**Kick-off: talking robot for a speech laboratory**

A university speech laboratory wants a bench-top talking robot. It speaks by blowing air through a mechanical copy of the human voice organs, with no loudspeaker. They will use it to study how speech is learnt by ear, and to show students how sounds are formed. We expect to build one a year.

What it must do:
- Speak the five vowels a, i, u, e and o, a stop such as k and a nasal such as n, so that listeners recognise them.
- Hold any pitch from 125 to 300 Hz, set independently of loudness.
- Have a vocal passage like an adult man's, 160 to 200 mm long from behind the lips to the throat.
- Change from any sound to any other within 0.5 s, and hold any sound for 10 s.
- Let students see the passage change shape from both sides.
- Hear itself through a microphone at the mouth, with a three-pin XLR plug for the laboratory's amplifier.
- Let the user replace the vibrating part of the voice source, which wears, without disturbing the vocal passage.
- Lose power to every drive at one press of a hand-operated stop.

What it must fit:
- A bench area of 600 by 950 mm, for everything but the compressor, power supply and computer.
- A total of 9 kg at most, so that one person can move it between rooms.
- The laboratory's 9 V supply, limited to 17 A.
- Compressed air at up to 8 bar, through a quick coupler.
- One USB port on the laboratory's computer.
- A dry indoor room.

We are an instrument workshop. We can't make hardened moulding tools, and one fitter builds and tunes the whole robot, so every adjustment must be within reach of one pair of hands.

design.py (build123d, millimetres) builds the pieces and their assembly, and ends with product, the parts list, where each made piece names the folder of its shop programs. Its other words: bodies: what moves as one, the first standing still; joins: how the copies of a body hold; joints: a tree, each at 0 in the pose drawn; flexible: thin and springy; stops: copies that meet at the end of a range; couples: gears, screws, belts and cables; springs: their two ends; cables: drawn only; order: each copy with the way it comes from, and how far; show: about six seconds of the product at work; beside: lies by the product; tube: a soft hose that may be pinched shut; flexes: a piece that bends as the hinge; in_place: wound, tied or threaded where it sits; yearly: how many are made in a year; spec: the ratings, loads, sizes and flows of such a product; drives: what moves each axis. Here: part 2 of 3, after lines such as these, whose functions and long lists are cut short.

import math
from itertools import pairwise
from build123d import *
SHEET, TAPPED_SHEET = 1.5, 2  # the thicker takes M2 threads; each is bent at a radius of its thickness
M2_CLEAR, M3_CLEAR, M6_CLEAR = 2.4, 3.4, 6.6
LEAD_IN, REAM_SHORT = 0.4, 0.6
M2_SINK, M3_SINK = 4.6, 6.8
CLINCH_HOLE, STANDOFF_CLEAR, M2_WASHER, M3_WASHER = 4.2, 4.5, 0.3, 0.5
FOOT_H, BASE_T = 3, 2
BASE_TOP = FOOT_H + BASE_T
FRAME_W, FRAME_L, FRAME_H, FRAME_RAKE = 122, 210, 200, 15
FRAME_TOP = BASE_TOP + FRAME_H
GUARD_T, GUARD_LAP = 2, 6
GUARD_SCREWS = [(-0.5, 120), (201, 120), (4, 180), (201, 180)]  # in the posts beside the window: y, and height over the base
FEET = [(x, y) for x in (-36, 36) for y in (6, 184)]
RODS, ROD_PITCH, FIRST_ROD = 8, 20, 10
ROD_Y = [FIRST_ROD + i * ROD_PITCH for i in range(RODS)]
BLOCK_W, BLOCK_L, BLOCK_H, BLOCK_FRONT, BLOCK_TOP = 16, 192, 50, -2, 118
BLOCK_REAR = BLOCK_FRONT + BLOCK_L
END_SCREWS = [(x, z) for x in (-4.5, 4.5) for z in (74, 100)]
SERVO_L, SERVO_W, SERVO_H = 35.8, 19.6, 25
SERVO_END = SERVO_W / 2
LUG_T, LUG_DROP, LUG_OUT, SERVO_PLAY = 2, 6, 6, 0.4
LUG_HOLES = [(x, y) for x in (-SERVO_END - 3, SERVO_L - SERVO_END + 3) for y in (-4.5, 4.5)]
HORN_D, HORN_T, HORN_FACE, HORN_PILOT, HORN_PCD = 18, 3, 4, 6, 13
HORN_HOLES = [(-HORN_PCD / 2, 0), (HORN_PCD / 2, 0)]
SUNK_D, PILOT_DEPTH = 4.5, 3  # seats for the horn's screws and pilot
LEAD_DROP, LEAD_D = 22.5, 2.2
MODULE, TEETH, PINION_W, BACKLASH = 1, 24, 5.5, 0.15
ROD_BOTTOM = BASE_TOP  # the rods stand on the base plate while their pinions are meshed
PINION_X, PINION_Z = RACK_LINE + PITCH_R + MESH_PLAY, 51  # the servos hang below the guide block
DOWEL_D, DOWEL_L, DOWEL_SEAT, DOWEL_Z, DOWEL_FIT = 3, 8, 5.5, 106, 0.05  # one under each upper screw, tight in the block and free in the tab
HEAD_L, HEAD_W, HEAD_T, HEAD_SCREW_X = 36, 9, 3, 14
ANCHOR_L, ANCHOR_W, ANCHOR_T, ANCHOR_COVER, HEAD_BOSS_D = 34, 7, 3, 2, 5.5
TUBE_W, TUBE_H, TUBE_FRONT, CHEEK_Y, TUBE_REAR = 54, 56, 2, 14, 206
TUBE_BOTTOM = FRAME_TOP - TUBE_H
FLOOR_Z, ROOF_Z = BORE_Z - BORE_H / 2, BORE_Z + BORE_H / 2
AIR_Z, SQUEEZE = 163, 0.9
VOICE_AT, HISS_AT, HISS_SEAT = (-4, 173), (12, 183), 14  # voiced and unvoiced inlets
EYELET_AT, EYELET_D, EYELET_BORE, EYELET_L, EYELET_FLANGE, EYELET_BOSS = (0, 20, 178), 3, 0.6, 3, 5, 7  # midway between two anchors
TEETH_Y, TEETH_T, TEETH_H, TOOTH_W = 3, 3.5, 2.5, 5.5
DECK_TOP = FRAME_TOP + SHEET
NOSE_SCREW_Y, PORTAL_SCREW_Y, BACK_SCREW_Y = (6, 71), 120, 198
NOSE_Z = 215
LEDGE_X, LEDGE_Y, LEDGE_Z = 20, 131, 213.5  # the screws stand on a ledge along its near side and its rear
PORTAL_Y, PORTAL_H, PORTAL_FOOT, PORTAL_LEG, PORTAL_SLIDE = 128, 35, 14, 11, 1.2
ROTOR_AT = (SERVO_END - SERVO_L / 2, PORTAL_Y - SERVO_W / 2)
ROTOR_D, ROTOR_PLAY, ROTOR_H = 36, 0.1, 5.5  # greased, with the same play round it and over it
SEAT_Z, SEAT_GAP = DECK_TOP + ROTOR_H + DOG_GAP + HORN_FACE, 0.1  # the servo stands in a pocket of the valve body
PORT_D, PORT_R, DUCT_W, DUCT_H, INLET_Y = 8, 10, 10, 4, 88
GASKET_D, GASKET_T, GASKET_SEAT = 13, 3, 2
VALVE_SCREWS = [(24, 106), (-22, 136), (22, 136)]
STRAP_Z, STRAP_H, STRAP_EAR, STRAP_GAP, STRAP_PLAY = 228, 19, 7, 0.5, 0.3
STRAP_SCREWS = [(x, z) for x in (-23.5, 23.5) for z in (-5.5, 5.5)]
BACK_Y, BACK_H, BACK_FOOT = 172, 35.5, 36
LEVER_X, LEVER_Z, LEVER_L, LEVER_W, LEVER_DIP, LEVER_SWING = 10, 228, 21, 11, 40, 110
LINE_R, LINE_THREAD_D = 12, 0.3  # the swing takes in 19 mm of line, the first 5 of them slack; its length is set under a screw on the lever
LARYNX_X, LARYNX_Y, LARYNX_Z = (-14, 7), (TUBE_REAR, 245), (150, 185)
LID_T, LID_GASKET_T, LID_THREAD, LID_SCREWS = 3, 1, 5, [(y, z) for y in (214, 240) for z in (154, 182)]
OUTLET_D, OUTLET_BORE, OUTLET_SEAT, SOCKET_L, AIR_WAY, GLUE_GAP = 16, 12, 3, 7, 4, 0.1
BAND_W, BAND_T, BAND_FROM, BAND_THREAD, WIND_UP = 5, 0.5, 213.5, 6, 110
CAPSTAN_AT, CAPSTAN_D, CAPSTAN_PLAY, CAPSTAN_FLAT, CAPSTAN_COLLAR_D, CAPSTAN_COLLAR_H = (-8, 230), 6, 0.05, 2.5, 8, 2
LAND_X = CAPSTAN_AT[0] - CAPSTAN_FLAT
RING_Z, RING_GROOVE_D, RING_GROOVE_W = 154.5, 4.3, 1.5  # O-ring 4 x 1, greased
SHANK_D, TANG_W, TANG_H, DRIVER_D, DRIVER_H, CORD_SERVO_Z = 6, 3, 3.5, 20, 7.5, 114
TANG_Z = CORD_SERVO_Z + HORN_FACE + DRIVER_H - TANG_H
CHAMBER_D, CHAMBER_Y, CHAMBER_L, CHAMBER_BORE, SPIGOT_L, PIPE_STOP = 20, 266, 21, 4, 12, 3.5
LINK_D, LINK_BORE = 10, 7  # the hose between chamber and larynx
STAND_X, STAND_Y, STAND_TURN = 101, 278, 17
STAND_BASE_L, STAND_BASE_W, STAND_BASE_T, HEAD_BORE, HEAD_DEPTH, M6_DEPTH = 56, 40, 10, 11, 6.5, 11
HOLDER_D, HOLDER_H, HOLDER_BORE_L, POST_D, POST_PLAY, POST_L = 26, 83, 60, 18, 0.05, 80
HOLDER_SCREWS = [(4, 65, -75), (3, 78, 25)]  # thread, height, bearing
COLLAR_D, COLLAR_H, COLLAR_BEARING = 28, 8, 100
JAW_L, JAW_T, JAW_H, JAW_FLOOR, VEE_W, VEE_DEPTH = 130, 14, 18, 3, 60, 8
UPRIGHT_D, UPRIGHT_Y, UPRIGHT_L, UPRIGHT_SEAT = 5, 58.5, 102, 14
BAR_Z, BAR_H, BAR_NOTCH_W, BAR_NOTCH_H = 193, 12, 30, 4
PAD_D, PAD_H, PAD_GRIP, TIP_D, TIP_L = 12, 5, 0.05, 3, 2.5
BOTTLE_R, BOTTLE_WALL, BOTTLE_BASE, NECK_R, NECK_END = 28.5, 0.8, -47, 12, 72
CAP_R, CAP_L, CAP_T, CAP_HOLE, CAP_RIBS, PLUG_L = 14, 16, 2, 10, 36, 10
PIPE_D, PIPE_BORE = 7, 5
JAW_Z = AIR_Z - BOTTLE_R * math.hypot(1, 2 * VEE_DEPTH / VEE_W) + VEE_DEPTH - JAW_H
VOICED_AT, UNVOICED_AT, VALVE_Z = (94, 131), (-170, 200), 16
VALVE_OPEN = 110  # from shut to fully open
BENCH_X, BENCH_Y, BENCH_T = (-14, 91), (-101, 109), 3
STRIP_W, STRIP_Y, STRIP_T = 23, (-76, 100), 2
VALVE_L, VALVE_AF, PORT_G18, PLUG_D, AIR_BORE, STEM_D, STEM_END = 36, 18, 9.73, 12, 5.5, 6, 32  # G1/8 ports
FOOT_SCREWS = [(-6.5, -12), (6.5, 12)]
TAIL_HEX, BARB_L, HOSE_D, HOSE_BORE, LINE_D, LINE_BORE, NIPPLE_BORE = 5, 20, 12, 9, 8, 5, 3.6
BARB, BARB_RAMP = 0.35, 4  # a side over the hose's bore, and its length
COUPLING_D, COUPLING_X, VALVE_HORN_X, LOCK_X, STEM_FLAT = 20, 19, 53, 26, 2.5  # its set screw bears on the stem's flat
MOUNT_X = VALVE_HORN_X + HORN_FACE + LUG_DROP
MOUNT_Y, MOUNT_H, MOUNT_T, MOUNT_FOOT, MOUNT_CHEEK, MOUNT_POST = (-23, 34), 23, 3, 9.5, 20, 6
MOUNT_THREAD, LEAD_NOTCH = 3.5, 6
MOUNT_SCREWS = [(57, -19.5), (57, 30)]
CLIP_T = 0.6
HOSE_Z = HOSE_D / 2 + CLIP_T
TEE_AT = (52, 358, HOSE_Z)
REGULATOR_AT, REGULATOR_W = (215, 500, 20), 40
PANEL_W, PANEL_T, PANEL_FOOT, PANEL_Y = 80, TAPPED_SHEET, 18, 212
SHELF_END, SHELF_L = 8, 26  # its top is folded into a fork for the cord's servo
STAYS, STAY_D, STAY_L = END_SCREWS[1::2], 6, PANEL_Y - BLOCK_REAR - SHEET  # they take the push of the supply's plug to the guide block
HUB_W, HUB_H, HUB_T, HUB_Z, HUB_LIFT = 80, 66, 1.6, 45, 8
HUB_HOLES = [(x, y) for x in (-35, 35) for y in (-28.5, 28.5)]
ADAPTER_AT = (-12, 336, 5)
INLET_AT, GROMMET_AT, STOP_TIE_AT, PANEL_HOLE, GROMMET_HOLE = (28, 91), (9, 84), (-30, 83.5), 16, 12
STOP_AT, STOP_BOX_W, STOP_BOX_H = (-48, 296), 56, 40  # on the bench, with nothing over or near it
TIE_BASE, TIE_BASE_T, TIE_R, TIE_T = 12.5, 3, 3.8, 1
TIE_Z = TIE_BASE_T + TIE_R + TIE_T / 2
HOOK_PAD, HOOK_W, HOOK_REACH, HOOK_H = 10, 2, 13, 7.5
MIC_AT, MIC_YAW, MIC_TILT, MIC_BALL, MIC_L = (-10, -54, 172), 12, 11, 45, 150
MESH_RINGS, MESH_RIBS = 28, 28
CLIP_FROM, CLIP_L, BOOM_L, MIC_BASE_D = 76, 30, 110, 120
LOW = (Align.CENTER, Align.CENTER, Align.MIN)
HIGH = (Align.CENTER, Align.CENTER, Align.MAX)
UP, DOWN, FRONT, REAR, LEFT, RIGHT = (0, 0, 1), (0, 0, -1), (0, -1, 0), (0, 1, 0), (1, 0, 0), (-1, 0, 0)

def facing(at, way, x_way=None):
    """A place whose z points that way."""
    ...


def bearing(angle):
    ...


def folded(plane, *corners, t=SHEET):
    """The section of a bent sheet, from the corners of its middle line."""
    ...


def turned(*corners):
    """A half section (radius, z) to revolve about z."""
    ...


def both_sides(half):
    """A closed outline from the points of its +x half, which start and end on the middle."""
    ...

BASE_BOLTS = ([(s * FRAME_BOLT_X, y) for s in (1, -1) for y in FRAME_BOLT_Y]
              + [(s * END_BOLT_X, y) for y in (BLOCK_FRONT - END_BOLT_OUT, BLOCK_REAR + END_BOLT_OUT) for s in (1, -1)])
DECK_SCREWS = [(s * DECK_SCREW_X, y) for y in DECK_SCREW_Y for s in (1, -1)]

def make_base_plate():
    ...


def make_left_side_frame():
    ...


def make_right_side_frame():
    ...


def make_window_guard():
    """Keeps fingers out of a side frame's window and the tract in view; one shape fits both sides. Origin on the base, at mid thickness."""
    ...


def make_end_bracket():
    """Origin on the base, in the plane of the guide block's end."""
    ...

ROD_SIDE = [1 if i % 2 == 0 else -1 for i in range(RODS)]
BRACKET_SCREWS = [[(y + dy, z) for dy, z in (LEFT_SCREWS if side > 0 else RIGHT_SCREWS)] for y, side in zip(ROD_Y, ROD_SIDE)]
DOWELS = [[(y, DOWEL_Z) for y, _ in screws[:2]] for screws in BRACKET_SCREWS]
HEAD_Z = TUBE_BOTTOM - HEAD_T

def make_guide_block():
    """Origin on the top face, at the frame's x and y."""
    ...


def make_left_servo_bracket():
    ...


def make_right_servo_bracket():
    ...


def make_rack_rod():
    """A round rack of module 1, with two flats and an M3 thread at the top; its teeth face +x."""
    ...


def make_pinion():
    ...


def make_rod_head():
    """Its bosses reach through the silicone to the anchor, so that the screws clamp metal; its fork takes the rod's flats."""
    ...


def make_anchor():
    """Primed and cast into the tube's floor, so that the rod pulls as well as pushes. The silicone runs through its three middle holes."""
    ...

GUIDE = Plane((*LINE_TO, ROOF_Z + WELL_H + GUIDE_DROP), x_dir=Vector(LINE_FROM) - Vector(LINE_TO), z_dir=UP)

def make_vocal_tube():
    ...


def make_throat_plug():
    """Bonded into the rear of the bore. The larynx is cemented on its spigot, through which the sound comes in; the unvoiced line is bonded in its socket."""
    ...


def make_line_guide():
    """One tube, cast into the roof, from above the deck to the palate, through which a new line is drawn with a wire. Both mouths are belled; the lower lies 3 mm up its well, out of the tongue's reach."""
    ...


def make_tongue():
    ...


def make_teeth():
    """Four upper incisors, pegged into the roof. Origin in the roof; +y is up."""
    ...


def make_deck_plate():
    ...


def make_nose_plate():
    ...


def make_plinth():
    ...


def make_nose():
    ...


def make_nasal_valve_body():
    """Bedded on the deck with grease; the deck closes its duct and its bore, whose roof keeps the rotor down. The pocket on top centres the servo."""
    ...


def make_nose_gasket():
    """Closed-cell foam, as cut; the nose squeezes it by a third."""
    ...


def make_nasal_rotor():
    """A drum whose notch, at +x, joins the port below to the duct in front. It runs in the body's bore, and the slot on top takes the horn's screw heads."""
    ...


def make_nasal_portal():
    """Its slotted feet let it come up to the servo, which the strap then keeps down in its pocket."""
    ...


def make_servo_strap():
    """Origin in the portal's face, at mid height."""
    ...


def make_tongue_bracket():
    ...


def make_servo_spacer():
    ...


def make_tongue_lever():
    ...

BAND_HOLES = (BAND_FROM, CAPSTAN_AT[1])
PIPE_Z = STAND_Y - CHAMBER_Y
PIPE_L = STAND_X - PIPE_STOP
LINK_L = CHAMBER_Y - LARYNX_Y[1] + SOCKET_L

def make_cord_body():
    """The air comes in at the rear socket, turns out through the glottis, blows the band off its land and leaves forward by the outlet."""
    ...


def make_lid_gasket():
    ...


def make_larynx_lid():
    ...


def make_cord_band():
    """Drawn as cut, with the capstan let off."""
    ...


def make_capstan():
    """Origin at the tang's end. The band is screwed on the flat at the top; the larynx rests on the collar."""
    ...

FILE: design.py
def horn_drum(d, length):
    """A drum that is screwed on a servo's horn, with its screws sunk."""
    with BuildPart() as drum:
        Cylinder(d / 2, length, align=LOW)
        chamfer(drum.edges().filter_by(GeomType.CIRCLE), LEAD_IN)
        with Locations(*[(x, y, length) for x, y in HORN_HOLES]):
            CounterBoreHole(M2_CLEAR / 2, SUNK_D / 2, length - PINION_W, length)
    return drum.part


def make_capstan_hub():
    half = TANG_W / 2
    with BuildPart() as hub:
        add(horn_drum(DRIVER_D, DRIVER_H))
        with Locations(facing((0, 0, 0), DOWN)):
            CounterSinkHole(HORN_PILOT / 2, HORN_PILOT / 2 + LEAD_IN, PILOT_DEPTH, 90)
        with BuildSketch(Plane.XZ):
            Polygon(*both_sides([(0, DRIVER_H - TANG_H), (half, DRIVER_H - TANG_H), (half, DRIVER_H - LEAD_IN), (half + LEAD_IN, DRIVER_H), (0, DRIVER_H)]), align=None)
        extrude(amount=DRIVER_D, both=True, mode=Mode.SUBTRACT)
    return hub.part


def make_cord_chamber():
    """Turns the air from the sound pipe, which is cemented in down to a shoulder, toward the cords. z runs rearward from its face."""
    r, spigot, bore, barb = CHAMBER_D / 2, LINK_BORE / 2, CHAMBER_BORE / 2, BARB_RAMP - SPIGOT_L
    with BuildPart() as chamber:
        revolve(turned((bore, -SPIGOT_L), (spigot - 0.3, -SPIGOT_L), (spigot + BARB, barb), (spigot, barb), (spigot, 0), (r - 0.5, 0), (r, 0.5), (r, CHAMBER_L - 1),
                       (r - 1, CHAMBER_L), (0, CHAMBER_L), (0, PIPE_Z + 3 + 0.6 * bore), (bore, PIPE_Z + 3)))
        with Locations(facing((-r, 0, PIPE_Z), RIGHT)):
            CounterBoreHole(PIPE_BORE / 2, (PIPE_D + GLUE_GAP) / 2, r - PIPE_STOP, r)
    return chamber.part


def plain_tube(d, bore, length):
    with BuildPart() as tube:
        Cylinder(d / 2, length, align=LOW)
        Cylinder(bore / 2, length, align=LOW, mode=Mode.SUBTRACT)
    return tube.part


def make_sound_pipe():
    return plain_tube(PIPE_D, PIPE_BORE, PIPE_L)


# ---------------------------------------------------------------- Stand

def make_stand_base():
    with BuildPart() as base:
        Box(STAND_BASE_L, STAND_BASE_W, STAND_BASE_T, align=LOW)
        with Locations(facing((0, 0, 0), DOWN)):
            CounterBoreHole(M6_CLEAR / 2, HEAD_BORE / 2, HEAD_DEPTH, STAND_BASE_T)
    return base.part


def make_post_holder():
    r, bore, floor = HOLDER_D / 2, POST_D / 2, HOLDER_H - HOLDER_BORE_L
    with BuildPart() as holder:
        revolve(turned((3, 0), (r - 0.5, 0), (r, 0.5), (r, HOLDER_H - 0.5), (r - 0.5, HOLDER_H), (bore + LEAD_IN, HOLDER_H), (bore, HOLDER_H - LEAD_IN),
                       (bore, floor + REAM_SHORT), (bore - 0.15, floor + REAM_SHORT), (bore - 0.15, floor), (2.5, floor), (2.5, M6_DEPTH), (3, M6_DEPTH)))
        for d, z, angle in HOLDER_SCREWS:
            with Locations(facing((0, 0, z), bearing(angle))):
                Cylinder(d / 2, HOLDER_D, align=LOW, mode=Mode.SUBTRACT)
    return holder.part


def make_post():
    r = (POST_D - POST_PLAY) / 2
    with BuildPart() as post:
        revolve(turned((0, 0), (r - 0.8, 0), (r, 0.8), (r, POST_L - 0.5), (r - 0.5, POST_L), (3, POST_L), (3, POST_L - M6_DEPTH),
                       (2.5, POST_L - M6_DEPTH), (2.5, POST_L - M6_DEPTH - 3), (0, POST_L - M6_DEPTH - 4.5)))
    return post.part


def make_post_collar():
    r, bore = COLLAR_D / 2, POST_D / 2
    with BuildPart() as collar:
        revolve(turned((bore, 0), (r, 0), (r, COLLAR_H - 0.5), (r - 0.5, COLLAR_H), (bore + LEAD_IN, COLLAR_H), (bore, COLLAR_H - LEAD_IN)))
        with Locations(facing((0, 0, COLLAR_H / 2), LEFT)):
            Cylinder(1.5, COLLAR_D, align=LOW, mode=Mode.SUBTRACT)
    return collar.part


def make_vee_jaw():
    with BuildPart() as jaw:
        with BuildSketch(Plane.YZ):
            Polygon(*both_sides([(0, 0), (JAW_L / 2, 0), (JAW_L / 2, JAW_H), (VEE_W / 2, JAW_H), (0, JAW_H - VEE_DEPTH)]), align=None)
        extrude(amount=JAW_T / 2, both=True)
        with Locations((0, 0, JAW_H)):
            CounterBoreHole(M6_CLEAR / 2, HEAD_BORE / 2, JAW_H - JAW_FLOOR, JAW_H)
        with Locations((0, -UPRIGHT_Y, JAW_H), (0, UPRIGHT_Y, JAW_H)):
            CounterSinkHole(UPRIGHT_D / 2, UPRIGHT_D / 2 + LEAD_IN, UPRIGHT_SEAT, 90)
            Cylinder(UPRIGHT_D / 2 - 0.1, JAW_H, align=HIGH, mode=Mode.SUBTRACT)  # lets the air out when the upright is bonded in
    return jaw.part


def make_upright():
    """Origin in the jaw's top face."""
    with BuildPart() as upright:
        with Locations((0, 0, -UPRIGHT_SEAT)):
            Cylinder((UPRIGHT_D - POST_PLAY) / 2, UPRIGHT_SEAT + UPRIGHT_L, align=LOW)
        chamfer(upright.edges().filter_by(GeomType.CIRCLE), LEAD_IN)
    return upright.part


def make_pressure_pad():
    """Pressed on the screw's dog point, up to its shoulder; it spreads the load on the bottle."""
    with BuildPart() as pad:
        Cylinder(PAD_D / 2, PAD_H, align=LOW)
        with Locations((0, 0, PAD_H)):
            CounterSinkHole((TIP_D - PAD_GRIP) / 2, TIP_D / 2 + 0.2, TIP_L + 0.2, 90)
            Cylinder(TIP_D / 2 - 0.1, TIP_L + 0.2 + REAM_SHORT, align=HIGH, mode=Mode.SUBTRACT)
    return pad.part


def make_top_bar():
    with BuildPart() as bar:
        Box(JAW_T, JAW_L, BAR_H, align=LOW)
        with BuildSketch(Plane.YZ):
            RectangleRounded(BAR_NOTCH_W, 2 * BAR_NOTCH_H, 3.5)  # round corners
        extrude(amount=JAW_T, both=True, mode=Mode.SUBTRACT)
        Cylinder(2, BAR_H, align=LOW, mode=Mode.SUBTRACT)
        with Locations(*[facing((0, y, 0), DOWN) for y in (-UPRIGHT_Y, UPRIGHT_Y)]):
            CounterSinkHole(UPRIGHT_D / 2, UPRIGHT_D / 2 + LEAD_IN, BAR_H, 90)
        with Locations(facing((0, -UPRIGHT_Y, BAR_H / 2), FRONT)):
            Cylinder(2, JAW_L / 2 - UPRIGHT_Y, align=LOW, mode=Mode.SUBTRACT)
    return bar.part


# ---------------------------------------------------------------- Air valve sets; origins under the valve's centre

def make_bench_plate():
    with BuildPart() as plate:
        with BuildSketch():
            with Locations((sum(BENCH_X) / 2, sum(BENCH_Y) / 2)):
                RectangleRounded(BENCH_X[1] - BENCH_X[0], BENCH_Y[1] - BENCH_Y[0], 2)
        extrude(amount=BENCH_T)
        with Locations(*[facing((x, y, 0), DOWN) for x, y in FOOT_SCREWS + MOUNT_SCREWS]):
            CounterSinkHole(M3_CLEAR / 2, M3_SINK / 2, BENCH_T, 90)
    return plate.part


def make_valve_strip():
    with BuildPart() as strip:
        with BuildSketch():
            with Locations((0, sum(STRIP_Y) / 2)):
                RectangleRounded(STRIP_W, STRIP_Y[1] - STRIP_Y[0], 1)
            with Locations(*FOOT_SCREWS):
                Circle(M3_CLEAR / 2, mode=Mode.SUBTRACT)
        extrude(amount=STRIP_T)
    return strip.part


def make_valve_servo_mount():
    """A sole with a cheek in front of the servo and a post behind it, which take its lugs. The servo's lead leaves by the cheek's notch."""
    (front, rear), corner = MOUNT_Y, (Align.MIN, Align.MIN, Align.MIN)
    near, far, axis = -SERVO_END - SERVO_PLAY, SERVO_L - SERVO_END + SERVO_PLAY, VALVE_Z - BENCH_T
    with BuildPart() as mount:
        with Locations((MOUNT_X - MOUNT_FOOT, front)):
            Box(MOUNT_FOOT + MOUNT_CHEEK, rear - front, MOUNT_T, align=corner)
        with Locations((MOUNT_X, near - MOUNT_POST)):
            Box(MOUNT_CHEEK, MOUNT_POST, MOUNT_H, align=corner)
        with Locations((MOUNT_X, far)):
            Box(MOUNT_POST, rear - far, MOUNT_H, align=corner)
        with BuildSketch(Plane.XZ.offset(-near)):
            SlotCenterPoint((MOUNT_X + MOUNT_CHEEK, axis), (MOUNT_X + LEAD_DROP - LUG_DROP, axis), LEAD_NOTCH)
        extrude(amount=MOUNT_POST, mode=Mode.SUBTRACT)
        with Locations(*[facing((MOUNT_X, x, axis + y), LEFT) for x, y in LUG_HOLES]):
            Cylinder(1, MOUNT_THREAD, align=LOW, mode=Mode.SUBTRACT)
            Cylinder(0.8, MOUNT_THREAD + 1, align=LOW, mode=Mode.SUBTRACT)
        with Locations(*MOUNT_SCREWS):
            Cylinder(M3_CLEAR / 2, MOUNT_T, align=LOW, mode=Mode.SUBTRACT)
    return mount.part


def make_coupling():
    """One bore takes the horn's pilot and the valve's stem. Origin on the horn."""
    length = VALVE_HORN_X - COUPLING_X
    with BuildPart() as coupling:
        add(horn_drum(COUPLING_D, length))
        with Locations(facing((0, 0, 0), DOWN), facing((0, 0, length), UP)):
            CounterSinkHole(STEM_D / 2, STEM_D / 2 + LEAD_IN, length, 90)
        with Locations(facing((0, 0, VALVE_HORN_X - LOCK_X), FRONT)):
            Cylinder(1.5, COUPLING_D, align=LOW, mode=Mode.SUBTRACT)
    return coupling.part


# ---------------------------------------------------------------- Electrics

def make_rear_panel():
    """Its foot lies on the rear end bracket's."""
    t, floor, (x, y) = PANEL_T, BASE_TOP + SHEET, CAPSTAN_AT
    wall, shelf = PANEL_Y + t / 2, CORD_SERVO_Z - LUG_DROP - floor
    with BuildPart() as panel:
        extrude(folded(Plane.YZ.offset(-PANEL_W / 2), (PANEL_Y - PANEL_FOOT, t / 2), (wall, t / 2), (wall, shelf - t / 2), (PANEL_Y + SHELF_L, shelf - t / 2), t=t), amount=PANEL_W, dir=LEFT)
        with Locations((SHELF_END, PANEL_Y, shelf - 2.5 * t)):
            Box(PANEL_W, 2 * SHELF_L, 3 * t, align=(Align.MIN, Align.CENTER, Align.MIN), mode=Mode.SUBTRACT)
        with Locations((x + SERVO_END - SERVO_L / 2, y - SERVO_W / 2 - SERVO_PLAY, shelf)):
            Box(SERVO_L + 2 * SERVO_PLAY, SHELF_L, t, align=(Align.CENTER, Align.MIN, Align.MAX), mode=Mode.SUBTRACT)
        with Locations(*[(x - a, y + b, shelf) for a, b in LUG_HOLES]):
            Cylinder(1, t, align=HIGH, mode=Mode.SUBTRACT)
        with Locations(*BASE_BOLTS[-2:]):
            Cylinder(M3_CLEAR / 2, t, align=LOW, mode=Mode.SUBTRACT)
        for places, d in (([(a, HUB_Z + b) for a, b in HUB_HOLES], CLINCH_HOLE), (STAYS, M3_CLEAR), ([INLET_AT], PANEL_HOLE + 0.4), ([GROMMET_AT], GROMMET_HOLE)):
            with Locations(*[facing((a, PANEL_Y, z - floor), REAR) for a, z in places]):
                Cylinder(d / 2, t, align=LOW, mode=Mode.SUBTRACT)
    return panel.part


def make_panel_stay():
    return plain_tube(STAY_D, M3_CLEAR, STAY_L)


def make_hub_board():
    with BuildPart() as board:
        with BuildSketch():
            Rectangle(HUB_W, HUB_H)
            with Locations(*HUB_HOLES):
                Circle(1.6, mode=Mode.SUBTRACT)
        extrude(amount=HUB_T)
    return board.part


# ---------------------------------------------------------------- Bought parts

def make_servo_case(lugs=True):
    """Origin on the output axis, in the top face. The nasal valve's servo is held by its strap, and has its lugs cut off."""
    middle = (SERVO_L / 2 - SERVO_END, 0)
    with BuildPart() as case:
        with BuildSketch():
            with Locations(middle):
                RectangleRounded(SERVO_L, SERVO_W, 2)
        extrude(amount=-SERVO_H)
        for z in (-8, -21):  # seams of the three-piece case
            with BuildSketch(Plane.XY.offset(z)):
                with Locations(middle):
                    Rectangle(SERVO_L + 1, SERVO_W + 1)
                    RectangleRounded(SERVO_L - 0.6, SERVO_W - 0.6, 1.7, mode=Mode.SUBTRACT)
            extrude(amount=0.3, mode=Mode.SUBTRACT)
        if lugs:
            with BuildSketch(Plane.XY.offset(-LUG_DROP)):
                with Locations(middle):
                    RectangleRounded(SERVO_L + 2 * LUG_OUT, SERVO_W - 4, 1.5)
                with Locations(*LUG_HOLES):
                    Circle(1.1, mode=Mode.SUBTRACT)
            extrude(amount=LUG_T)
        Cylinder(6, 0.8, align=LOW)
        Cylinder(3.025, 12, mode=Mode.SUBTRACT)
        with Locations(facing((-SERVO_END, 0, -LEAD_DROP), RIGHT)):
            Cylinder(LEAD_D / 2 + 0.1, 2, align=HIGH, mode=Mode.SUBTRACT)
    return case.part


def make_servo_horn():
    under, pilot = HORN_FACE - HORN_T, HORN_PILOT / 2 - 0.02
    with BuildPart() as horn:
        revolve(turned((0, -5.9), (3, -5.9), (3, under), (HORN_D / 2, under), (HORN_D / 2, HORN_FACE), (pilot, HORN_FACE), (pilot, HORN_FACE + 1.6),
                       (pilot - LEAD_IN, HORN_FACE + 2), (0, HORN_FACE + 2)))
        with Locations(*[(x, y, under) for x, y in HORN_HOLES]):
            Cylinder(1, HORN_T, align=LOW, mode=Mode.SUBTRACT)
    return horn.part


def pan_screw(d, length):
    head, height = {2: (4, 1.6), 3: (5.6, 2.4)}[d]
    with BuildPart() as screw:
        revolve(turned((0, -length), (0.38 * d, -length), (d / 2, 0.12 * d - length), (d / 2, 0), (head / 2, 0), (head / 2, 0.45 * height), (0.3 * head, height), (0, height)))
        with Locations((0, 0, height)):
            Box(0.5 * head, 0.12 * head, 0.5 * height, align=HIGH, mode=Mode.SUBTRACT)
            Box(0.12 * head, 0.5 * head, 0.5 * height, align=HIGH, mode=Mode.SUBTRACT)
    return screw.part


def socket_screw(corners, key, top, depth):
    with BuildPart() as screw:
        revolve(turned(*corners))
        with BuildSketch(Plane.XY.offset(top)):
            RegularPolygon(key / 2, 6, major_radius=False)
        extrude(amount=-depth, mode=Mode.SUBTRACT)
    return screw.part


def cap_screw(d, length):
    head, key = {2: (3.8, 1.5), 6: (10, 5)}[d]
    return socket_screw([(0, -length), (0.4 * d, -length), (d / 2, 0.1 * d - length), (d / 2, 0), (head / 2, 0), (head / 2, 0.9 * d), (0.45 * head, d), (0, d)], key, d, 0.55 * d)


def countersunk_screw(d, length):
    return socket_screw([(0, -length), (0.4 * d, -length), (d / 2, 0.1 * d - length), (d / 2, -0.62 * d), (1.12 * d, 0), (0, 0)], {2: 1.3, 3: 2}[d], 0, 0.43 * d)


def set_screw(length):
    return socket_screw([(0, -length), (1.15, -length), (1.5, 0.35 - length), (1.5, 0), (0, 0)], 1.5, 0, 1.2)


def hexagon(flats, height, bore, shank=0):
    """A nut, or with a shank the head of a bolt."""
    with BuildPart() as part:
        with BuildSketch():
            RegularPolygon(flats / 2, 6, major_radius=False)
        extrude(amount=height)
        revolve(turned((0, 0), (flats / 2, 0), (0.6 * flats, 0.4), (0.6 * flats, height - 0.4), (flats / 2, height), (0, height)), mode=Mode.INTERSECT)
        if shank:
            Cylinder(bore / 2, shank, align=HIGH)
        else:
            Cylinder(bore / 2, height, align=LOW, mode=Mode.SUBTRACT)
    return part.part


def thumb_screw(d, length, head, height, dog=False):
    plain = [(0.38 * d, -length), (d / 2, 0.12 * d - length)]
    point = [(TIP_D / 2 - 0.3, -length), (TIP_D / 2, 0.3 - length), (TIP_D / 2, TIP_L - length), (d / 2, TIP_L - length)]
    with BuildPart() as screw:
        revolve(turned((0, -length), *(point if dog else plain), (d / 2, 0), (head / 2 - 0.5, 0), (head / 2, 0.5),
                       (head / 2, height - 0.5), (head / 2 - 0.5, height), (0, height)))
        with PolarLocations(head / 2, 2 * head):
            Box(0.45, 0.45, height, rotation=(0, 0, 45), align=LOW, mode=Mode.SUBTRACT)
    return screw.part


def round_part(*corners):
    with BuildPart() as part:
        revolve(turned(*corners))
    return part.part


def make_line_eyelet():
    """The line is knotted under its flange."""
    r, flange, bore = EYELET_D / 2, EYELET_FLANGE / 2, EYELET_BORE / 2
    return round_part((bore, -0.8), (flange, -0.8), (flange, 0), (r, 0), (r, EYELET_L - 0.3), (r - 0.3, EYELET_L), (1, EYELET_L), (bore, EYELET_L / 2))


def make_dowel():
    r = DOWEL_D / 2
    return round_part((0, 0), (r - 0.3, 0), (r, 0.3), (r, DOWEL_L - 0.3), (r - 0.3, DOWEL_L), (0, DOWEL_L))


def make_clinch_nut():
    return round_part((1.5, -0.9), (CLINCH_HOLE / 2, -0.9), (CLINCH_HOLE / 2, 0), (3.15, 0), (3.15, 1.5), (1.5, 1.5))


def make_cable_tie():
    """A stick-on base with its tie, round y."""
    with BuildPart() as tie:
        Box(TIE_BASE, TIE_BASE, TIE_BASE_T, align=LOW)
        with BuildSketch(Plane.XZ):
            with Locations((0, TIE_Z)):
                Circle(TIE_R + TIE_T)
                Circle(TIE_R, mode=Mode.SUBTRACT)
        extrude(amount=1.25, both=True)
    return tie.part


def make_lead_hook():
    """A stick-on prong that keeps the nasal servo's lead from the lever's side. Origin in the portal's rear face, at its top edge."""
    with BuildPart() as hook:
        Box(HOOK_PAD, SHEET, HOOK_PAD, align=(Align.CENTER, Align.MIN, Align.MAX))
        extrude(folded(Plane.YZ, (SHEET / 2, -2), (SHEET / 2, 0.5), (HOOK_REACH - 3, HOOK_H / 2), (HOOK_REACH, HOOK_H)), amount=HOOK_W / 2, both=True)
    return hook.part


def make_o_ring():
    with BuildPart() as ring:
        Torus(2.5, 0.5)
    return ring.part


def bottle_room(inset):
    """Half section of the bottle, along z from the stand's centre."""
    r, base = BOTTLE_R - inset, BOTTLE_BASE + inset
    with BuildSketch(Plane.XZ) as section:
        with BuildLine():
            Line((0, base), (r - 10, base))
            TangentArc((r - 10, base), (r, base + 10), tangent=(1, 0))
            Line((r, base + 10), (r, 11))
            ThreePointArc((r, 11), (r - 1.2, 15), (r, 19))
            Line((r, 19), (r, 26))
            TangentArc((r, 26), (NECK_R - inset, 52 - inset), tangent=(0, 1))
            Polyline((NECK_R - inset, 52 - inset), (NECK_R - inset, NECK_END), (0, NECK_END), (0, base))
        make_face()
    return section.sketch


def make_bottle():
    with BuildPart() as bottle:
        revolve(bottle_room(0))
        with Locations((0, 0, NECK_END - CAP_L - 1.5)):
            Cylinder(CAP_R + 1, 1.2, align=LOW)
        revolve(bottle_room(BOTTLE_WALL), mode=Mode.SUBTRACT)
        with Locations((0, 0, BOTTLE_BASE)):
            Cylinder((PIPE_D + GLUE_GAP) / 2, 4, mode=Mode.SUBTRACT)
    return bottle.part


def make_pipe_seal():
    """Resin poured round the pipe in the bottle's base."""
    with BuildPart() as seal:
        revolve(bottle_room(BOTTLE_WALL))
        with Locations((0, 0, BOTTLE_BASE)):
            Cylinder(BOTTLE_R, PLUG_L, align=LOW, mode=Mode.INTERSECT)
            Cylinder(PIPE_D / 2, PLUG_L, align=LOW, mode=Mode.SUBTRACT)
    return seal.part


def make_bottle_cap():
    """28 mm screw closure, drilled for the fitting; origin at the bottle's mouth. Its thread and liner are left plain"""
    with BuildPart() as cap:
        revolve(turned((NECK_R, -CAP_L), (CAP_R, -CAP_L), (CAP_R, 3 - CAP_L), (CAP_R - 0.6, 3.5 - CAP_L), (CAP_R, 4 - CAP_L), (CAP_R, CAP_T - 1), (CAP_R - 1, CAP_T),
                       (CAP_HOLE / 2, CAP_T), (CAP_HOLE / 2, 0), (NECK_R, 0)))
        with PolarLocations(CAP_R, CAP_RIBS):
            with Locations((0, 0, 5 - CAP_L)):
                Box(0.5, 0.5, CAP_L, rotation=(0, 0, 45), align=LOW, mode=Mode.SUBTRACT)
    return cap.part


def air_fitting(*corners, flats=14):
    """A G1/8 stud and a hexagon, with the given end beyond them."""
    with BuildPart() as fitting:
        with BuildSketch():
            RegularPolygon(flats / 2, 6, major_radius=False)
            Circle(6, mode=Mode.SUBTRACT)
        extrude(amount=TAIL_HEX)
        revolve(turned((AIR_BORE / 2, -7), (PORT_G18 / 2, -7), (PORT_G18 / 2, 0), (6, 0), (6, TAIL_HEX), *corners))
    return fitting.part


def make_hose_tail():
    end = TAIL_HEX + BARB_L
    return air_fitting((HOSE_BORE / 2, TAIL_HEX), (HOSE_BORE / 2, end - 4), (HOSE_BORE / 2 + BARB, end - 4), (HOSE_BORE / 2 - 0.7, end), (AIR_BORE / 2, end))


def make_cap_fitting():
    return air_fitting((6, 11), (5, 11), (5, 12), (6.5, 12), (6.5, 13.5), (LINE_D / 2, 13.5), (LINE_D / 2, 1), (LINE_BORE / 2, 1), flats=13)


def nipple(z):
    """The corners of a tail for the small lines, from its root at z."""
    return (LINE_BORE / 2, z), (LINE_BORE / 2, z + 10), (LINE_BORE / 2 + BARB, z + 10), (2.1, z + 14), (NIPPLE_BORE / 2, z + 14), (NIPPLE_BORE / 2, z - 2)


def make_hose_tee():
    with BuildPart() as tee:
        Box(HOSE_D, HOSE_D, HOSE_D)
        with Locations(*[facing((0, 0, 0), way) for way in (RIGHT, LEFT, REAR)]):
            with Locations((0, 0, -HOSE_D / 2)):
                add(barbed((AIR_BORE / 2, 1)))
            Cylinder(AIR_BORE / 2, HOSE_D, align=HIGH, mode=Mode.SUBTRACT)
    return tee.part


def barbed(*corners):
    """A tail for the hose below z = 0, with the given end above it."""
    return round_part((AIR_BORE / 2, -16), (HOSE_BORE / 2 - 0.7, -16), (HOSE_BORE / 2 + BARB, -12), (HOSE_BORE / 2, -12), (HOSE_BORE / 2, 0), (HOSE_D / 2, 0), *corners)


def make_hose_reducer():
    return barbed((HOSE_D / 2, 4), *nipple(4), (AIR_BORE / 2, 0))


def make_air_plug():
    return air_fitting((6, 12), (4.8, 13), (4.8, 16), (6, 17), (6, 19), (5, 20), (5, 26), (AIR_BORE / 2, 26))


def make_regulator():
    """The air runs along x, and the side port at -y is on the outlet's side. Its seat and diaphragm are left out"""
    half = REGULATOR_W / 2
    with BuildPart() as regulator:
        Box(REGULATOR_W, REGULATOR_W, 2 * REGULATOR_AT[2])
        fillet(regulator.edges().filter_by(Axis.Z), 5)
        with Locations((0, 0, REGULATOR_AT[2])):
            add(round_part((0, 0), (half - 1, 0), (half - 1, 6), (11, 18), (11, 24), (15, 24), (14, 42), (0, 42)))
        with Locations(*[facing(Vector(way) * half, way) for way in (LEFT, RIGHT, FRONT)]):
            CounterBoreHole(AIR_BORE / 2, PORT_G18 / 2, 8, half)
    return regulator.part


def make_relief_valve():
    with BuildPart() as valve:
        add(air_fitting((6, 24), (7, 24), (7, 30), (0, 30), (0, 0), (AIR_BORE / 2, 0)))
        with Locations(*[facing(bearing(angle) * 6 + (0, 0, 12), bearing(angle)) for angle in (0, 90, 180, 270)]):
            Cylinder(1.5, 2, align=HIGH, mode=Mode.SUBTRACT)  # vents
    return valve.part


def spring_clip(d):
    """A band round z, with its two ears on the +y side."""
    with BuildPart() as clip:
        Cylinder(d / 2 + CLIP_T, 5)
        with Locations((-2, d / 2 + 1.5), (2, d / 2 + 1.5)):
            Box(CLIP_T, 5, 5)
        Cylinder(d / 2, 5, mode=Mode.SUBTRACT)
    return clip.part


def hose_clip(wing):
    """A worm-drive clip round z, with its screw along x on the +y side."""
    with BuildPart() as clip:
        Cylinder(HOSE_D / 2 + CLIP_T, 8)
        with Locations((0, HOSE_D / 2 + 2.5)):
            Box(10, 5, 8)
            with Locations(facing((5, 0, 0), LEFT, UP)):
                Cylinder(3, 4, align=LOW)
                if wing:
                    with Locations((0, 0, 9)):
                        Cylinder(6.5, 1.5, rotation=(90, 0, 0))
        Cylinder(HOSE_D / 2, 8, mode=Mode.SUBTRACT)
    return clip.part


def hose(d, bore, corners, radius):
    with BuildPart() as part:
        with BuildLine() as way:
            FilletPolyline(*corners, radius=radius)
        with BuildSketch(Plane(corners[0], z_dir=Vector(corners[1]) - Vector(corners[0]))):
            Circle(d / 2)
            if bore:
                Circle(bore / 2, mode=Mode.SUBTRACT)
        sweep(path=way.wire())
    return part.part


def make_valve_body():
    """The air runs along y, and the stem leaves toward +x."""
    foot = VALVE_Z - BENCH_T - STRIP_T
    with BuildPart() as body:
        with BuildSketch(Plane.XZ):
            RegularPolygon(VALVE_AF / 2, 6, major_radius=False)
        extrude(amount=VALVE_L / 2, both=True)
        with Locations((0, 0, -foot)):
            Box(19, VALVE_L - 4, 6, align=LOW)
        with Locations(facing((-11, 0, 0), LEFT)):
            Cylinder(10, 22, align=LOW)
            Cylinder(5, 25, align=LOW)
        with BuildSketch(Plane.YZ.offset(13)):
            RegularPolygon(7, 6, major_radius=False)
        extrude(amount=5)
        with Locations(facing((0, 0, 0), LEFT)):
            Cylinder(PLUG_D / 2 + 0.025, 14, mode=Mode.SUBTRACT)
            Cylinder(STEM_D / 2 + 0.025, STEM_END, align=LOW, mode=Mode.SUBTRACT)
        with Locations(*[facing((0, s * VALVE_L / 2, 0), (0, s, 0)) for s in (1, -1)]):
            CounterBoreHole(AIR_BORE / 2, PORT_G18 / 2, 8, VALVE_L / 2)
        with Locations(*[(x, y, -foot) for x, y in FOOT_SCREWS]):
            Cylinder(1.5, 6, align=LOW, mode=Mode.SUBTRACT)
    return body.part


def make_valve_plug():
    """Stem along z, its flat and the port along x."""
    with BuildPart() as plug:
        Cylinder(PLUG_D / 2, 13.9)
        Cylinder(STEM_D / 2 - 0.01, STEM_END, align=LOW)
        with Locations((STEM_FLAT, 0, COUPLING_X + 2)):
            Box(STEM_D, STEM_D, STEM_END, align=(Align.MIN, Align.CENTER, Align.MIN), mode=Mode.SUBTRACT)
        Cylinder(AIR_BORE / 2, PLUG_D, rotation=(0, 90, 0), mode=Mode.SUBTRACT)
    return plug.part


def panel_unit(*corners):
    """A unit with an M16 x 1 neck; z = 0 is the panel's face."""
    r = PANEL_HOLE / 2
    return round_part(*corners, (10, 0), (r, 0), (r, -9), (r - 0.7, -9), (r - 0.7, -20), (0, -20))


def make_stop_box():
    """Its cable gland is on the -y side."""
    with BuildPart() as box:
        Box(STOP_BOX_W, STOP_BOX_W, STOP_BOX_H, align=LOW)
        fillet(box.edges().filter_by(Axis.Z), 5)
        with Locations(facing((0, -STOP_BOX_W / 2, STOP_BOX_H / 2), FRONT)):
            Cylinder(7, 8, align=LOW)
            Cylinder(3.5, 16, mode=Mode.SUBTRACT)
    return box.part


def make_bus_adapter():
    """Origin at the cable's entry; the USB plug points to -x."""
    with BuildPart() as adapter:
        Box(45, 18, 2 * ADAPTER_AT[2], align=(Align.MAX, Align.CENTER, Align.CENTER))
        fillet(adapter.edges().filter_by(Axis.X), 3)
        Box(57, 12, 4.5, align=(Align.MAX, Align.CENTER, Align.CENTER))
    return adapter.part


def mic_radius(z):
    """The handle's radius at z, which is negative behind the ball's centre."""
    return 10.5 + 9 * math.exp((z + 18) / 34) if z > -CLIP_FROM else 10.5 + 9 * math.exp((18 - CLIP_FROM) / 34)


def make_mic_handle():
    """z points at the lips; origin in the ball's centre."""
    r, tail = MIC_BALL / 2, mic_radius(-CLIP_FROM)
    with BuildPart() as handle:
        with BuildSketch(Plane.XZ):
            with BuildLine():
                Spline(*[(mic_radius(z), z) for z in (-23, -35, -50, -65, -CLIP_FROM)])
                Polyline((tail, -CLIP_FROM), (tail, -CLIP_FROM - CLIP_L), (10, -MIC_L + 17), (0, -MIC_L + 17), (0, -18), (mic_radius(-18), -18),
                         (mic_radius(-22), -22), (mic_radius(-23) - 0.4, -22.5), (mic_radius(-23), -23))
            make_face()
        revolve()
        with BuildSketch(Plane((2.5 - mic_radius(-52), -3, -52), x_dir=(-0.1, 0, 1), z_dir=(-1, 0, -0.1))):
            Ellipse(17, 4)
            SlotOverall(9, 4, mode=Mode.SUBTRACT)
        extrude(amount=5, mode=Mode.SUBTRACT)
    return handle.part


MIC_DOME = [(19.3, -18), (21.5, -10), (22.5, -2), (22, 4), (19.5, 11), (14, 16), (7, 18), (0, 18.5)]

def make_mic_grille():
    """The wire mesh, as ridges that cross."""
    with BuildPart() as grille:
        dome = Edge.make_spline([Vector(p) for p in MIC_DOME])
        with BuildSketch(Plane.XZ):
            ridges = [dome @ (k / MESH_RINGS) + (dome % (k / MESH_RINGS)).rotate(Axis.Z, 90) * (0.8 * (k % 2)) for k in range(MESH_RINGS)]
            Polygon((0, -18), *[(p.X, p.Y) for p in ridges], MIC_DOME[-1], align=None)
        revolve()
        with PolarLocations(8, MESH_RIBS):
            Box(20, 0.7, 50, align=(Align.MIN, Align.CENTER, Align.CENTER), mode=Mode.SUBTRACT)
        revolve(turned((0, -18), *[(0.94 * r, z if z < 5 else 0.94 * z) for r, z in MIC_DOME]))
    return grille.part


def make_mic_clip():
    r = mic_radius(-CLIP_FROM)
    with BuildPart() as clip:
        Cylinder(r + 3.5, CLIP_L, align=HIGH)
        with Locations((0, -r - 8, -CLIP_L / 2)):
            Box(14, 16, 20)
        Cylinder(r, CLIP_L, align=HIGH, mode=Mode.SUBTRACT)
        with Locations((0, r, 0)):
            Box(14, r, CLIP_L, align=HIGH, mode=Mode.SUBTRACT)
    return clip.part


MIC_WAY = (Rot(0, 0, -MIC_YAW) * Rot(MIC_TILT, 0, 0) * Pos(0, 1, 0)).position
MIC = facing(MIC_AT, MIC_WAY, (Rot(0, 0, -MIC_YAW) * Pos(-1, 0, 0)).position)
BOOM = MIC * Pos(0, -mic_radius(-CLIP_FROM) - 10, -CLIP_FROM - CLIP_L / 2 - 10)
MIC_FOOT = (BOOM * Pos(0, 0, -BOOM_L)).position


def make_mic_stand():
    """A cast foot, a stem and a short boom. Origin on the bench."""
    with BuildPart() as stand:
        revolve(turned((0, 0), (MIC_BASE_D / 2, 0), (MIC_BASE_D / 2, 6), (14, 14), (10, 22), (6, 22), (6, MIC_FOOT.Z - 10), (0, MIC_FOOT.Z - 10)))
        with Locations((0, 0, MIC_FOOT.Z)):
            Cylinder(13, 18, rotation=(0, 90, 0))
            with Locations(Rot(MIC_TILT - 90, 0, 0)):
                Cylinder(4.5, BOOM_L, align=LOW)
    return stand.part


# ---------------------------------------------------------------- Places

VALVES = [Pos(*VOICED_AT), Pos(*UNVOICED_AT)]
STEMS = [v * facing((0, 0, VALVE_Z), LEFT, REAR) for v in VALVES]
ROTOR_Z = DECK_TOP + ROTOR_PLAY / 2
SERVOS = [*[facing((s * PINION_X, y + PINION_W / 2 + HORN_FACE, PINION_Z), FRONT, DOWN) for y, s in zip(ROD_Y, ROD_SIDE)],
          *[v * facing((VALVE_HORN_X + HORN_FACE, 0, VALVE_Z), RIGHT, REAR) for v in VALVES],
          facing((LEVER_X, BACK_Y + SHEET + SERVO_H, LEVER_Z), REAR, RIGHT),
          facing((*ROTOR_AT, SEAT_Z), DOWN, LEFT),
          facing((*CAPSTAN_AT, CORD_SERVO_Z), UP, RIGHT)]
HORNS = [servo * Rot(0, 0, turn) for servo, turn in zip(SERVOS, [0] * RODS + [90, 90 - VALVE_OPEN, LEVER_DIP, 90, 0])]
HORN_FACES = [horn * Pos(0, 0, HORN_FACE) for horn in HORNS]
END_BRACKETS = [Pos(0, BLOCK_FRONT, BASE_TOP), Pos(0, BLOCK_REAR, BASE_TOP) * Rot(0, 0, 180)]
on_band = lambda y, lift: facing((LAND_X - lift, y, AIR_Z), RIGHT, REAR)
CHAMBER_AT = facing((0, CHAMBER_Y, AIR_Z), REAR, RIGHT)
LINE_CLAMP = HORN_FACES[10] * Pos(-LINE_R, 0, SHEET)
STAND = Pos(STAND_X, STAND_Y)
BOTTLE = STAND * facing((0, 0, AIR_Z), LEFT, REAR)
HOLDER_LOCKS = [STAND * Rot(0, 0, angle) * facing(((POST_D - POST_PLAY) / 2 + 8, 0, STAND_BASE_T + z), LEFT) for _, z, angle in HOLDER_SCREWS]
COLLAR = STAND * Pos(0, 0, JAW_Z) * Rot(180, 0, -COLLAR_BEARING)
TAILS = [v * facing((0, s * VALVE_L / 2, VALVE_Z), (0, s, 0), LEFT) for v in VALVES for s in (1, -1)]
HUB = facing((0, PANEL_Y + HUB_LIFT, HUB_Z), REAR, RIGHT)
PANEL_FACE = PANEL_Y + PANEL_T
on_panel = lambda x, z: facing((x, PANEL_FACE, z), REAR)

# Hoses lie on the bench
HOSE_OFF, CAP_X, TEE_OFF = VALVE_L / 2 + TAIL_HEX, STAND_X + NECK_END + CAP_T, HOSE_D / 2
REDUCER_AT, SUPPLY_X = (262, 110, HOSE_Z), 116
(VX, VY), (UX, UY), (TX, TY, _), (RX, RY, RZ) = VOICED_AT, UNVOICED_AT, TEE_AT, REGULATOR_AT
AIR_INLET, AIR_OUTLET, AIR_RELIEF = [facing(Vector(REGULATOR_AT) + Vector(way) * REGULATOR_W / 2, way, x_way) for way, x_way in ((LEFT, REAR), (RIGHT, FRONT), (FRONT, LEFT))]
SUPPLY_HOSE = [(TX + TEE_OFF, TY, HOSE_Z), (SUPPLY_X, TY, HOSE_Z), (SUPPLY_X, 420, HOSE_Z), (SUPPLY_X, RY, RZ), (RX - REGULATOR_W / 2 - TAIL_HEX, RY, RZ)]
FEED_HOSE = [(VX, VY + HOSE_OFF, VALVE_Z), (VX, 205, VALVE_Z), (TX, 262, HOSE_Z), (TX, TY - TEE_OFF, HOSE_Z)]
BYPASS_HOSE = [(TX - TEE_OFF, TY, HOSE_Z), (UX, TY, HOSE_Z), (UX, 270, VALVE_Z), (UX, UY + HOSE_OFF, VALVE_Z)]
VOICED_HOSE = [(VX, VY - HOSE_OFF, VALVE_Z), (VX, 76, VALVE_Z), (80, 30, 11), (86, -50, HOSE_Z), (175, -50, HOSE_Z), (REDUCER_AT[0], 40, HOSE_Z), REDUCER_AT]
BOTTLE_LINE = [(CAP_X + 1, STAND_Y, AIR_Z), (CAP_X + 22, STAND_Y, AIR_Z), (250, 272, 125), (REDUCER_AT[0], 170, HOSE_Z), (REDUCER_AT[0], REDUCER_AT[1] + 4, HOSE_Z)]
HISS_LINE = [(UX, UY - HOSE_OFF, VALVE_Z), (UX, 135, VALVE_Z), (-72, 135, VALVE_Z), (-72, 262, HOSE_Z), (-4, 262, HOSE_Z), (20, 246, 140),
             (HISS_AT[0], 236, HISS_AT[1]), (HISS_AT[0], TUBE_REAR - HISS_SEAT, HISS_AT[1])]
MIC_PLUG_AT = (-140, -300, 9.5)
# A clip on every barb, with its screw on top: the three of the tee, the reducer, the regulator
upright_on = lambda at, way, step: facing(Vector(at) + Vector(way) * step, way, Vector(UP).cross(Vector(way)))
HOSE_CLIPS = [TAILS[1] * Pos(0, 0, TAIL_HEX + 12), *[upright_on(TEE_AT, way, TEE_OFF + 7) for way in (FRONT, RIGHT, LEFT)],
              upright_on(REDUCER_AT, FRONT, 7), AIR_OUTLET * Pos(0, 0, TAIL_HEX + 8)]
LINE_CLIPS = [upright_on(REDUCER_AT, REAR, 9), TAILS[3] * Pos(0, 0, TAIL_HEX + 5)]

if __name__ == "__main__":
    case, horn, pinion, rod, head, anchor = make_servo_case(), make_servo_horn(), make_pinion(), make_rack_rod(), make_rod_head(), make_anchor()
    end_bracket, left_bracket, right_bracket = make_end_bracket(), make_left_servo_bracket(), make_right_servo_bracket()
    spacer, upright, coupling, tail = make_servo_spacer(), make_upright(), make_coupling(), make_hose_tail()
    bench_plate, strip, mount, valve_body, plug = make_bench_plate(), make_valve_strip(), make_valve_servo_mount(), make_valve_body(), make_valve_plug()
    m2 = {length: pan_screw(2, length) for length in (4, 6, 8)}
    m3 = {length: pan_screw(3, length) for length in (8, 12, 16, 30)}
    m3_nut, m3_bolt, m6_screw, dog_screw, flat_screw = hexagon(5.5, 2.4, 3), hexagon(5.5, 2, 3, 8), cap_screw(6, 12), cap_screw(2, 3), countersunk_screw(3, 10)
    dowel, line_clip, window_guard = make_dowel(), spring_clip(LINE_D), make_window_guard()
    bracket_screw, clinch_nut, tie = countersunk_screw(2, 6), make_clinch_nut(), make_cable_tie()
    m2_washer, m3_washer, stay = plain_tube(5, 2.2, M2_WASHER), plain_tube(7, 3.2, M3_WASHER), make_panel_stay()
    grub, small_thumb, clip, wing_clip = set_screw(6), thumb_screw(3, 8, 8, 4), hose_clip(False), hose_clip(True)
    foot, standoff = round_part((0, 0), (5, 0), (4.2, -FOOT_H), (0, -FOOT_H)), plain_tube(CLINCH_HOLE, 3, HUB_LIFT)
    assembly = Compound(children=[
        Pos(0, 0, FOOT_H) * make_base_plate(),  # Base plate-1
        *[Pos(x, y, FOOT_H) * foot for x, y in FEET],  # Foot
        Pos(0, 0, BASE_TOP) * make_left_side_frame(),  # Left side frame-1
        Pos(0, 0, BASE_TOP) * make_right_side_frame(),  # Right side frame-1
        *[facing((x, y, FRAME_TOP - SHEET), DOWN) * clinch_nut for x, y in DECK_SCREWS],  # Deck nut
        *[facing((s * (FRAME_W / 2 - SHEET), y, BASE_TOP + z), (-s, 0, 0)) * clinch_nut for s in (1, -1) for y, z in GUARD_SCREWS],  # Guard nut
        *[Pos(s * (FRAME_W + GUARD_T) / 2, 0, BASE_TOP) * window_guard for s in (1, -1)],  # Window guard
        *[facing((s * (FRAME_W / 2 + GUARD_T), y, BASE_TOP + z), (s, 0, 0)) * m3[8] for s in (1, -1) for y, z in GUARD_SCREWS],  # Guard screw
        *[place * end_bracket for place in END_BRACKETS],  # End bracket
        *[facing((x, y, FOOT_H), DOWN) * m3[16] for x, y in BASE_BOLTS[:4]],  # Frame bolt
        *[facing((x, y, FOOT_H), DOWN) * m3[12] for x, y in BASE_BOLTS[4:]],  # Bracket bolt
        *[Pos(x, y, BASE_TOP + SHEET + PANEL_T * (k > 5)) * m3_nut for k, (x, y) in enumerate(BASE_BOLTS)],  # Base nut
        Pos(0, 0, BLOCK_TOP) * make_guide_block(),  # Guide block-1
        *[place * facing((x, -SHEET, z - BASE_TOP), FRONT) * m3[8] for place, screws in zip(END_BRACKETS, (END_SCREWS, END_SCREWS[::2])) for x, z in screws],  # Block screw
        *[facing((s * (BLOCK_W / 2 - DOWEL_SEAT), y, z), (s, 0, 0)) * dowel for s, pair in zip(ROD_SIDE, DOWELS) for y, z in pair],  # Tab dowel
        *[Pos(0, y) * left_bracket for y in ROD_Y[0::2]],  # Left servo bracket
        *[Pos(0, y) * right_bracket for y in ROD_Y[1::2]],  # Right servo bracket
        *[facing((s * (BLOCK_W / 2 + TAPPED_SHEET), y, z), (s, 0, 0)) * m3[8] for s, screws in zip(ROD_SIDE, BRACKET_SCREWS) for y, z in screws],  # Tab screw
        *[place * case for place in SERVOS[:11]],  # Servo case
        SERVOS[11] * make_servo_case(lugs=False),  # Nasal servo case-1
        SERVOS[12] * case,  # Cord servo case-1
        *[place * horn for place in HORNS[:12]],  # Servo horn
        HORNS[12] * horn,  # Cord servo horn-1
        *[place * Pos(x, y, LUG_T - LUG_DROP) * m2[4] for place in (*SERVOS[:10], SERVOS[12]) for x, y in LUG_HOLES],  # Lug screw
        *[place * pinion for place in HORN_FACES[:RODS]],  # Pinion
        *[place * Pos(x, y, PINION_W) * m2[8] for place in (*HORN_FACES[:10], HORN_FACES[12]) for x, y in HORN_HOLES],  # Horn screw
        *[Pos(0, y, ROD_BOTTOM) * Rot(0, 0, 90 - 90 * s) * rod for y, s in zip(ROD_Y, ROD_SIDE)],  # Rack rod
        *[Pos(0, y, TUBE_BOTTOM) * flat_screw for y in ROD_Y],  # Rod screw
        *[Pos(0, y, HEAD_Z) * head for y in ROD_Y],  # Rod head
        *[Pos(0, y, TUBE_BOTTOM + ANCHOR_COVER) * anchor for y in ROD_Y],  # Anchor
        *[facing((s * HEAD_SCREW_X, y, HEAD_Z), DOWN) * m3_bolt for y in ROD_Y for s in (1, -1)],  # Head screw
        Pos() * make_vocal_tube(),  # Vocal tube-1
        Pos() * make_tongue(),  # Tongue-1
        facing((0, TEETH_Y, ROOF_Z), REAR, RIGHT) * make_teeth(),  # Teeth-1
        GUIDE.location * make_line_guide(),  # Line guide-1
        Pos(0, 0, FRAME_TOP) * make_deck_plate(),  # Deck plate-1
        *[Pos(x, y, FRAME_TOP) * standoff for x, y in VALVE_SCREWS],  # Deck standoff
        Pos(0, 0, DECK_TOP) * make_nose_plate(),  # Nose plate-1
        *[Pos(x, y, DECK_TOP + SHEET) * m3[12] for x, y in DECK_SCREWS[:2]],  # Front deck screw
        *[Pos(x, y, DECK_TOP + (TAPPED_SHEET if y == PORTAL_SCREW_Y else SHEET)) * m3[8] for x, y in DECK_SCREWS[2:]],  # Deck screw
        Pos(0, 0, DECK_TOP + SHEET) * make_plinth(),  # Plinth-1
        Pos(0, 0, NOSE_Z) * make_nose(),  # Nose-1
        Pos(0, 0, DECK_TOP) * make_nasal_valve_body(),  # Nasal valve body-1
        *[Pos(x, y, LEDGE_Z) * m3_washer for x, y in VALVE_SCREWS],  # Nasal valve washer
        *[Pos(x, y, LEDGE_Z + M3_WASHER) * m3[8] for x, y in VALVE_SCREWS],  # Nasal valve screw
        Pos(ROTOR_AT[0], INLET_Y, NOSE_Z - GASKET_SEAT) * make_nose_gasket(),  # Nose gasket-1
        Pos(*ROTOR_AT, ROTOR_Z) * make_nasal_rotor(),  # Nasal rotor-1
        *[HORN_FACES[11] * Pos(x, y) * dog_screw for x, y in HORN_HOLES],  # Rotor screw
        Pos(0, 0, DECK_TOP) * make_nasal_portal(),  # Nasal portal-1
        Pos(0, PORTAL_Y + TAPPED_SHEET, DECK_TOP + PORTAL_H) * make_lead_hook(),  # Lead hook-1
        Pos(0, PORTAL_Y, STRAP_Z) * make_servo_strap(),  # Servo strap-1
        *[facing((x, PORTAL_Y - STRAP_GAP - SHEET, STRAP_Z + z), FRONT) * m2[4] for x, z in STRAP_SCREWS],  # Strap screw
        Pos(0, 0, DECK_TOP) * make_tongue_bracket(),  # Tongue bracket-1
        *[SERVOS[10] * Pos(x, y, -SERVO_H) * spacer for x, y in LUG_HOLES],  # Servo spacer
        *[SERVOS[10] * facing((x, y, -SERVO_H - SHEET), DOWN) * bracket_screw for x, y in LUG_HOLES],  # Bracket screw
        *[SERVOS[10] * Pos(x, y, LUG_T - LUG_DROP) * m2[6] for x, y in LUG_HOLES],  # Spacer screw
        Pos(EYELET_AT) * make_line_eyelet(),  # Line eyelet-1
        HORN_FACES[10] * make_tongue_lever(),  # Tongue lever-1
        *[HORN_FACES[10] * Pos(x, y, SHEET) * m2[4] for x, y in HORN_HOLES],  # Lever screw
        LINE_CLAMP * m2_washer,  # Line washer-1
        LINE_CLAMP * Pos(0, 0, M2_WASHER) * m2[4],  # Line screw-1
        Pos() * make_throat_plug(),  # Throat plug-1
        Pos() * make_cord_body(),  # Cord body-1
        Pos() * make_lid_gasket(),  # Lid gasket-1
        Pos() * make_larynx_lid(),  # Larynx lid-1
        *[facing((LARYNX_X[0] - LID_GASKET_T - LID_T, y, z), RIGHT) * m2[8] for y, z in LID_SCREWS],  # Lid screw
        on_band(BAND_FROM, 0) * make_cord_band(),  # Cord band-1
        *[on_band(y, BAND_T) * m2_washer for y in BAND_HOLES],  # Band washer
        *[on_band(y, BAND_T + M2_WASHER) * m2[6] for y in BAND_HOLES],  # Band screw
        Pos(*CAPSTAN_AT, TANG_Z) * make_capstan(),  # Capstan-1
        Pos(*CAPSTAN_AT, RING_Z) * make_o_ring(),  # Capstan seal-1
        HORN_FACES[12] * make_capstan_hub(),  # Capstan hub-1
        CHAMBER_AT * make_cord_chamber(),  # Cord chamber-1
        CHAMBER_AT * Pos(0, 0, -LINK_L) * plain_tube(LINK_D, LINK_BORE, LINK_L),  # Cord hose-1
        CHAMBER_AT * Pos(0, 0, -4) * spring_clip(LINK_D),  # Cord hose clip-1
        BOTTLE * Pos(0, 0, -PIPE_L) * make_sound_pipe(),  # Sound pipe-1
        BOTTLE * make_bottle(),  # Bottle-1
        BOTTLE * make_pipe_seal(),  # Pipe seal-1
        BOTTLE * Pos(0, 0, NECK_END) * make_bottle_cap(),  # Bottle cap-1
        BOTTLE * Pos(0, 0, NECK_END + CAP_T) * make_cap_fitting(),  # Cap fitting-1
        BOTTLE * Pos(0, 0, NECK_END - 4) * hexagon(14, 4, PORT_G18),  # Cap nut-1
        STAND * Rot(0, 0, STAND_TURN) * make_stand_base(),  # Stand base-1
        STAND * facing((0, 0, HEAD_DEPTH), DOWN) * m6_screw,  # Stand screw-1
        STAND * Pos(0, 0, JAW_Z + JAW_FLOOR) * m6_screw,  # Stand screw-2
        STAND * Pos(0, 0, STAND_BASE_T) * make_post_holder(),  # Post holder-1
        STAND * Pos(0, 0, JAW_Z - POST_L) * make_post(),  # Post-1
        COLLAR * make_post_collar(),  # Post collar-1
        HOLDER_LOCKS[0] * thumb_screw(4, 8, 14, 5),  # Post thumbscrew-1
        HOLDER_LOCKS[1] * small_thumb,  # Small thumbscrew-1
        COLLAR * facing(((POST_D - POST_PLAY) / 2 + 8, 0, COLLAR_H / 2), LEFT) * small_thumb,  # Small thumbscrew-2
        STAND * Pos(0, 0, JAW_Z) * make_vee_jaw(),  # Vee jaw-1
        *[STAND * Pos(0, s * UPRIGHT_Y, JAW_Z + JAW_H) * upright for s in (-1, 1)],  # Upright
        STAND * Pos(0, 0, BAR_Z) * make_top_bar(),  # Top bar-1
        STAND * facing((0, -UPRIGHT_Y - (UPRIGHT_D - POST_PLAY) / 2 - 12, BAR_Z + BAR_H / 2), FRONT) * thumb_screw(4, 12, 12, 5),  # Bar thumbscrew-1
        STAND * Pos(0, 0, AIR_Z + BOTTLE_R) * make_pressure_pad(),  # Pressure pad-1
        STAND * Pos(0, 0, AIR_Z + BOTTLE_R + PAD_H - TIP_L + 16) * thumb_screw(4, 16, 14, 5, dog=True),  # Pressure screw-1
        *[v * bench_plate for v in VALVES],  # Bench plate
        *[v * Pos(0, 0, BENCH_T) * strip for v in VALVES],  # Valve strip
        *[v * Pos(0, 0, BENCH_T) * mount for v in VALVES],  # Valve servo mount
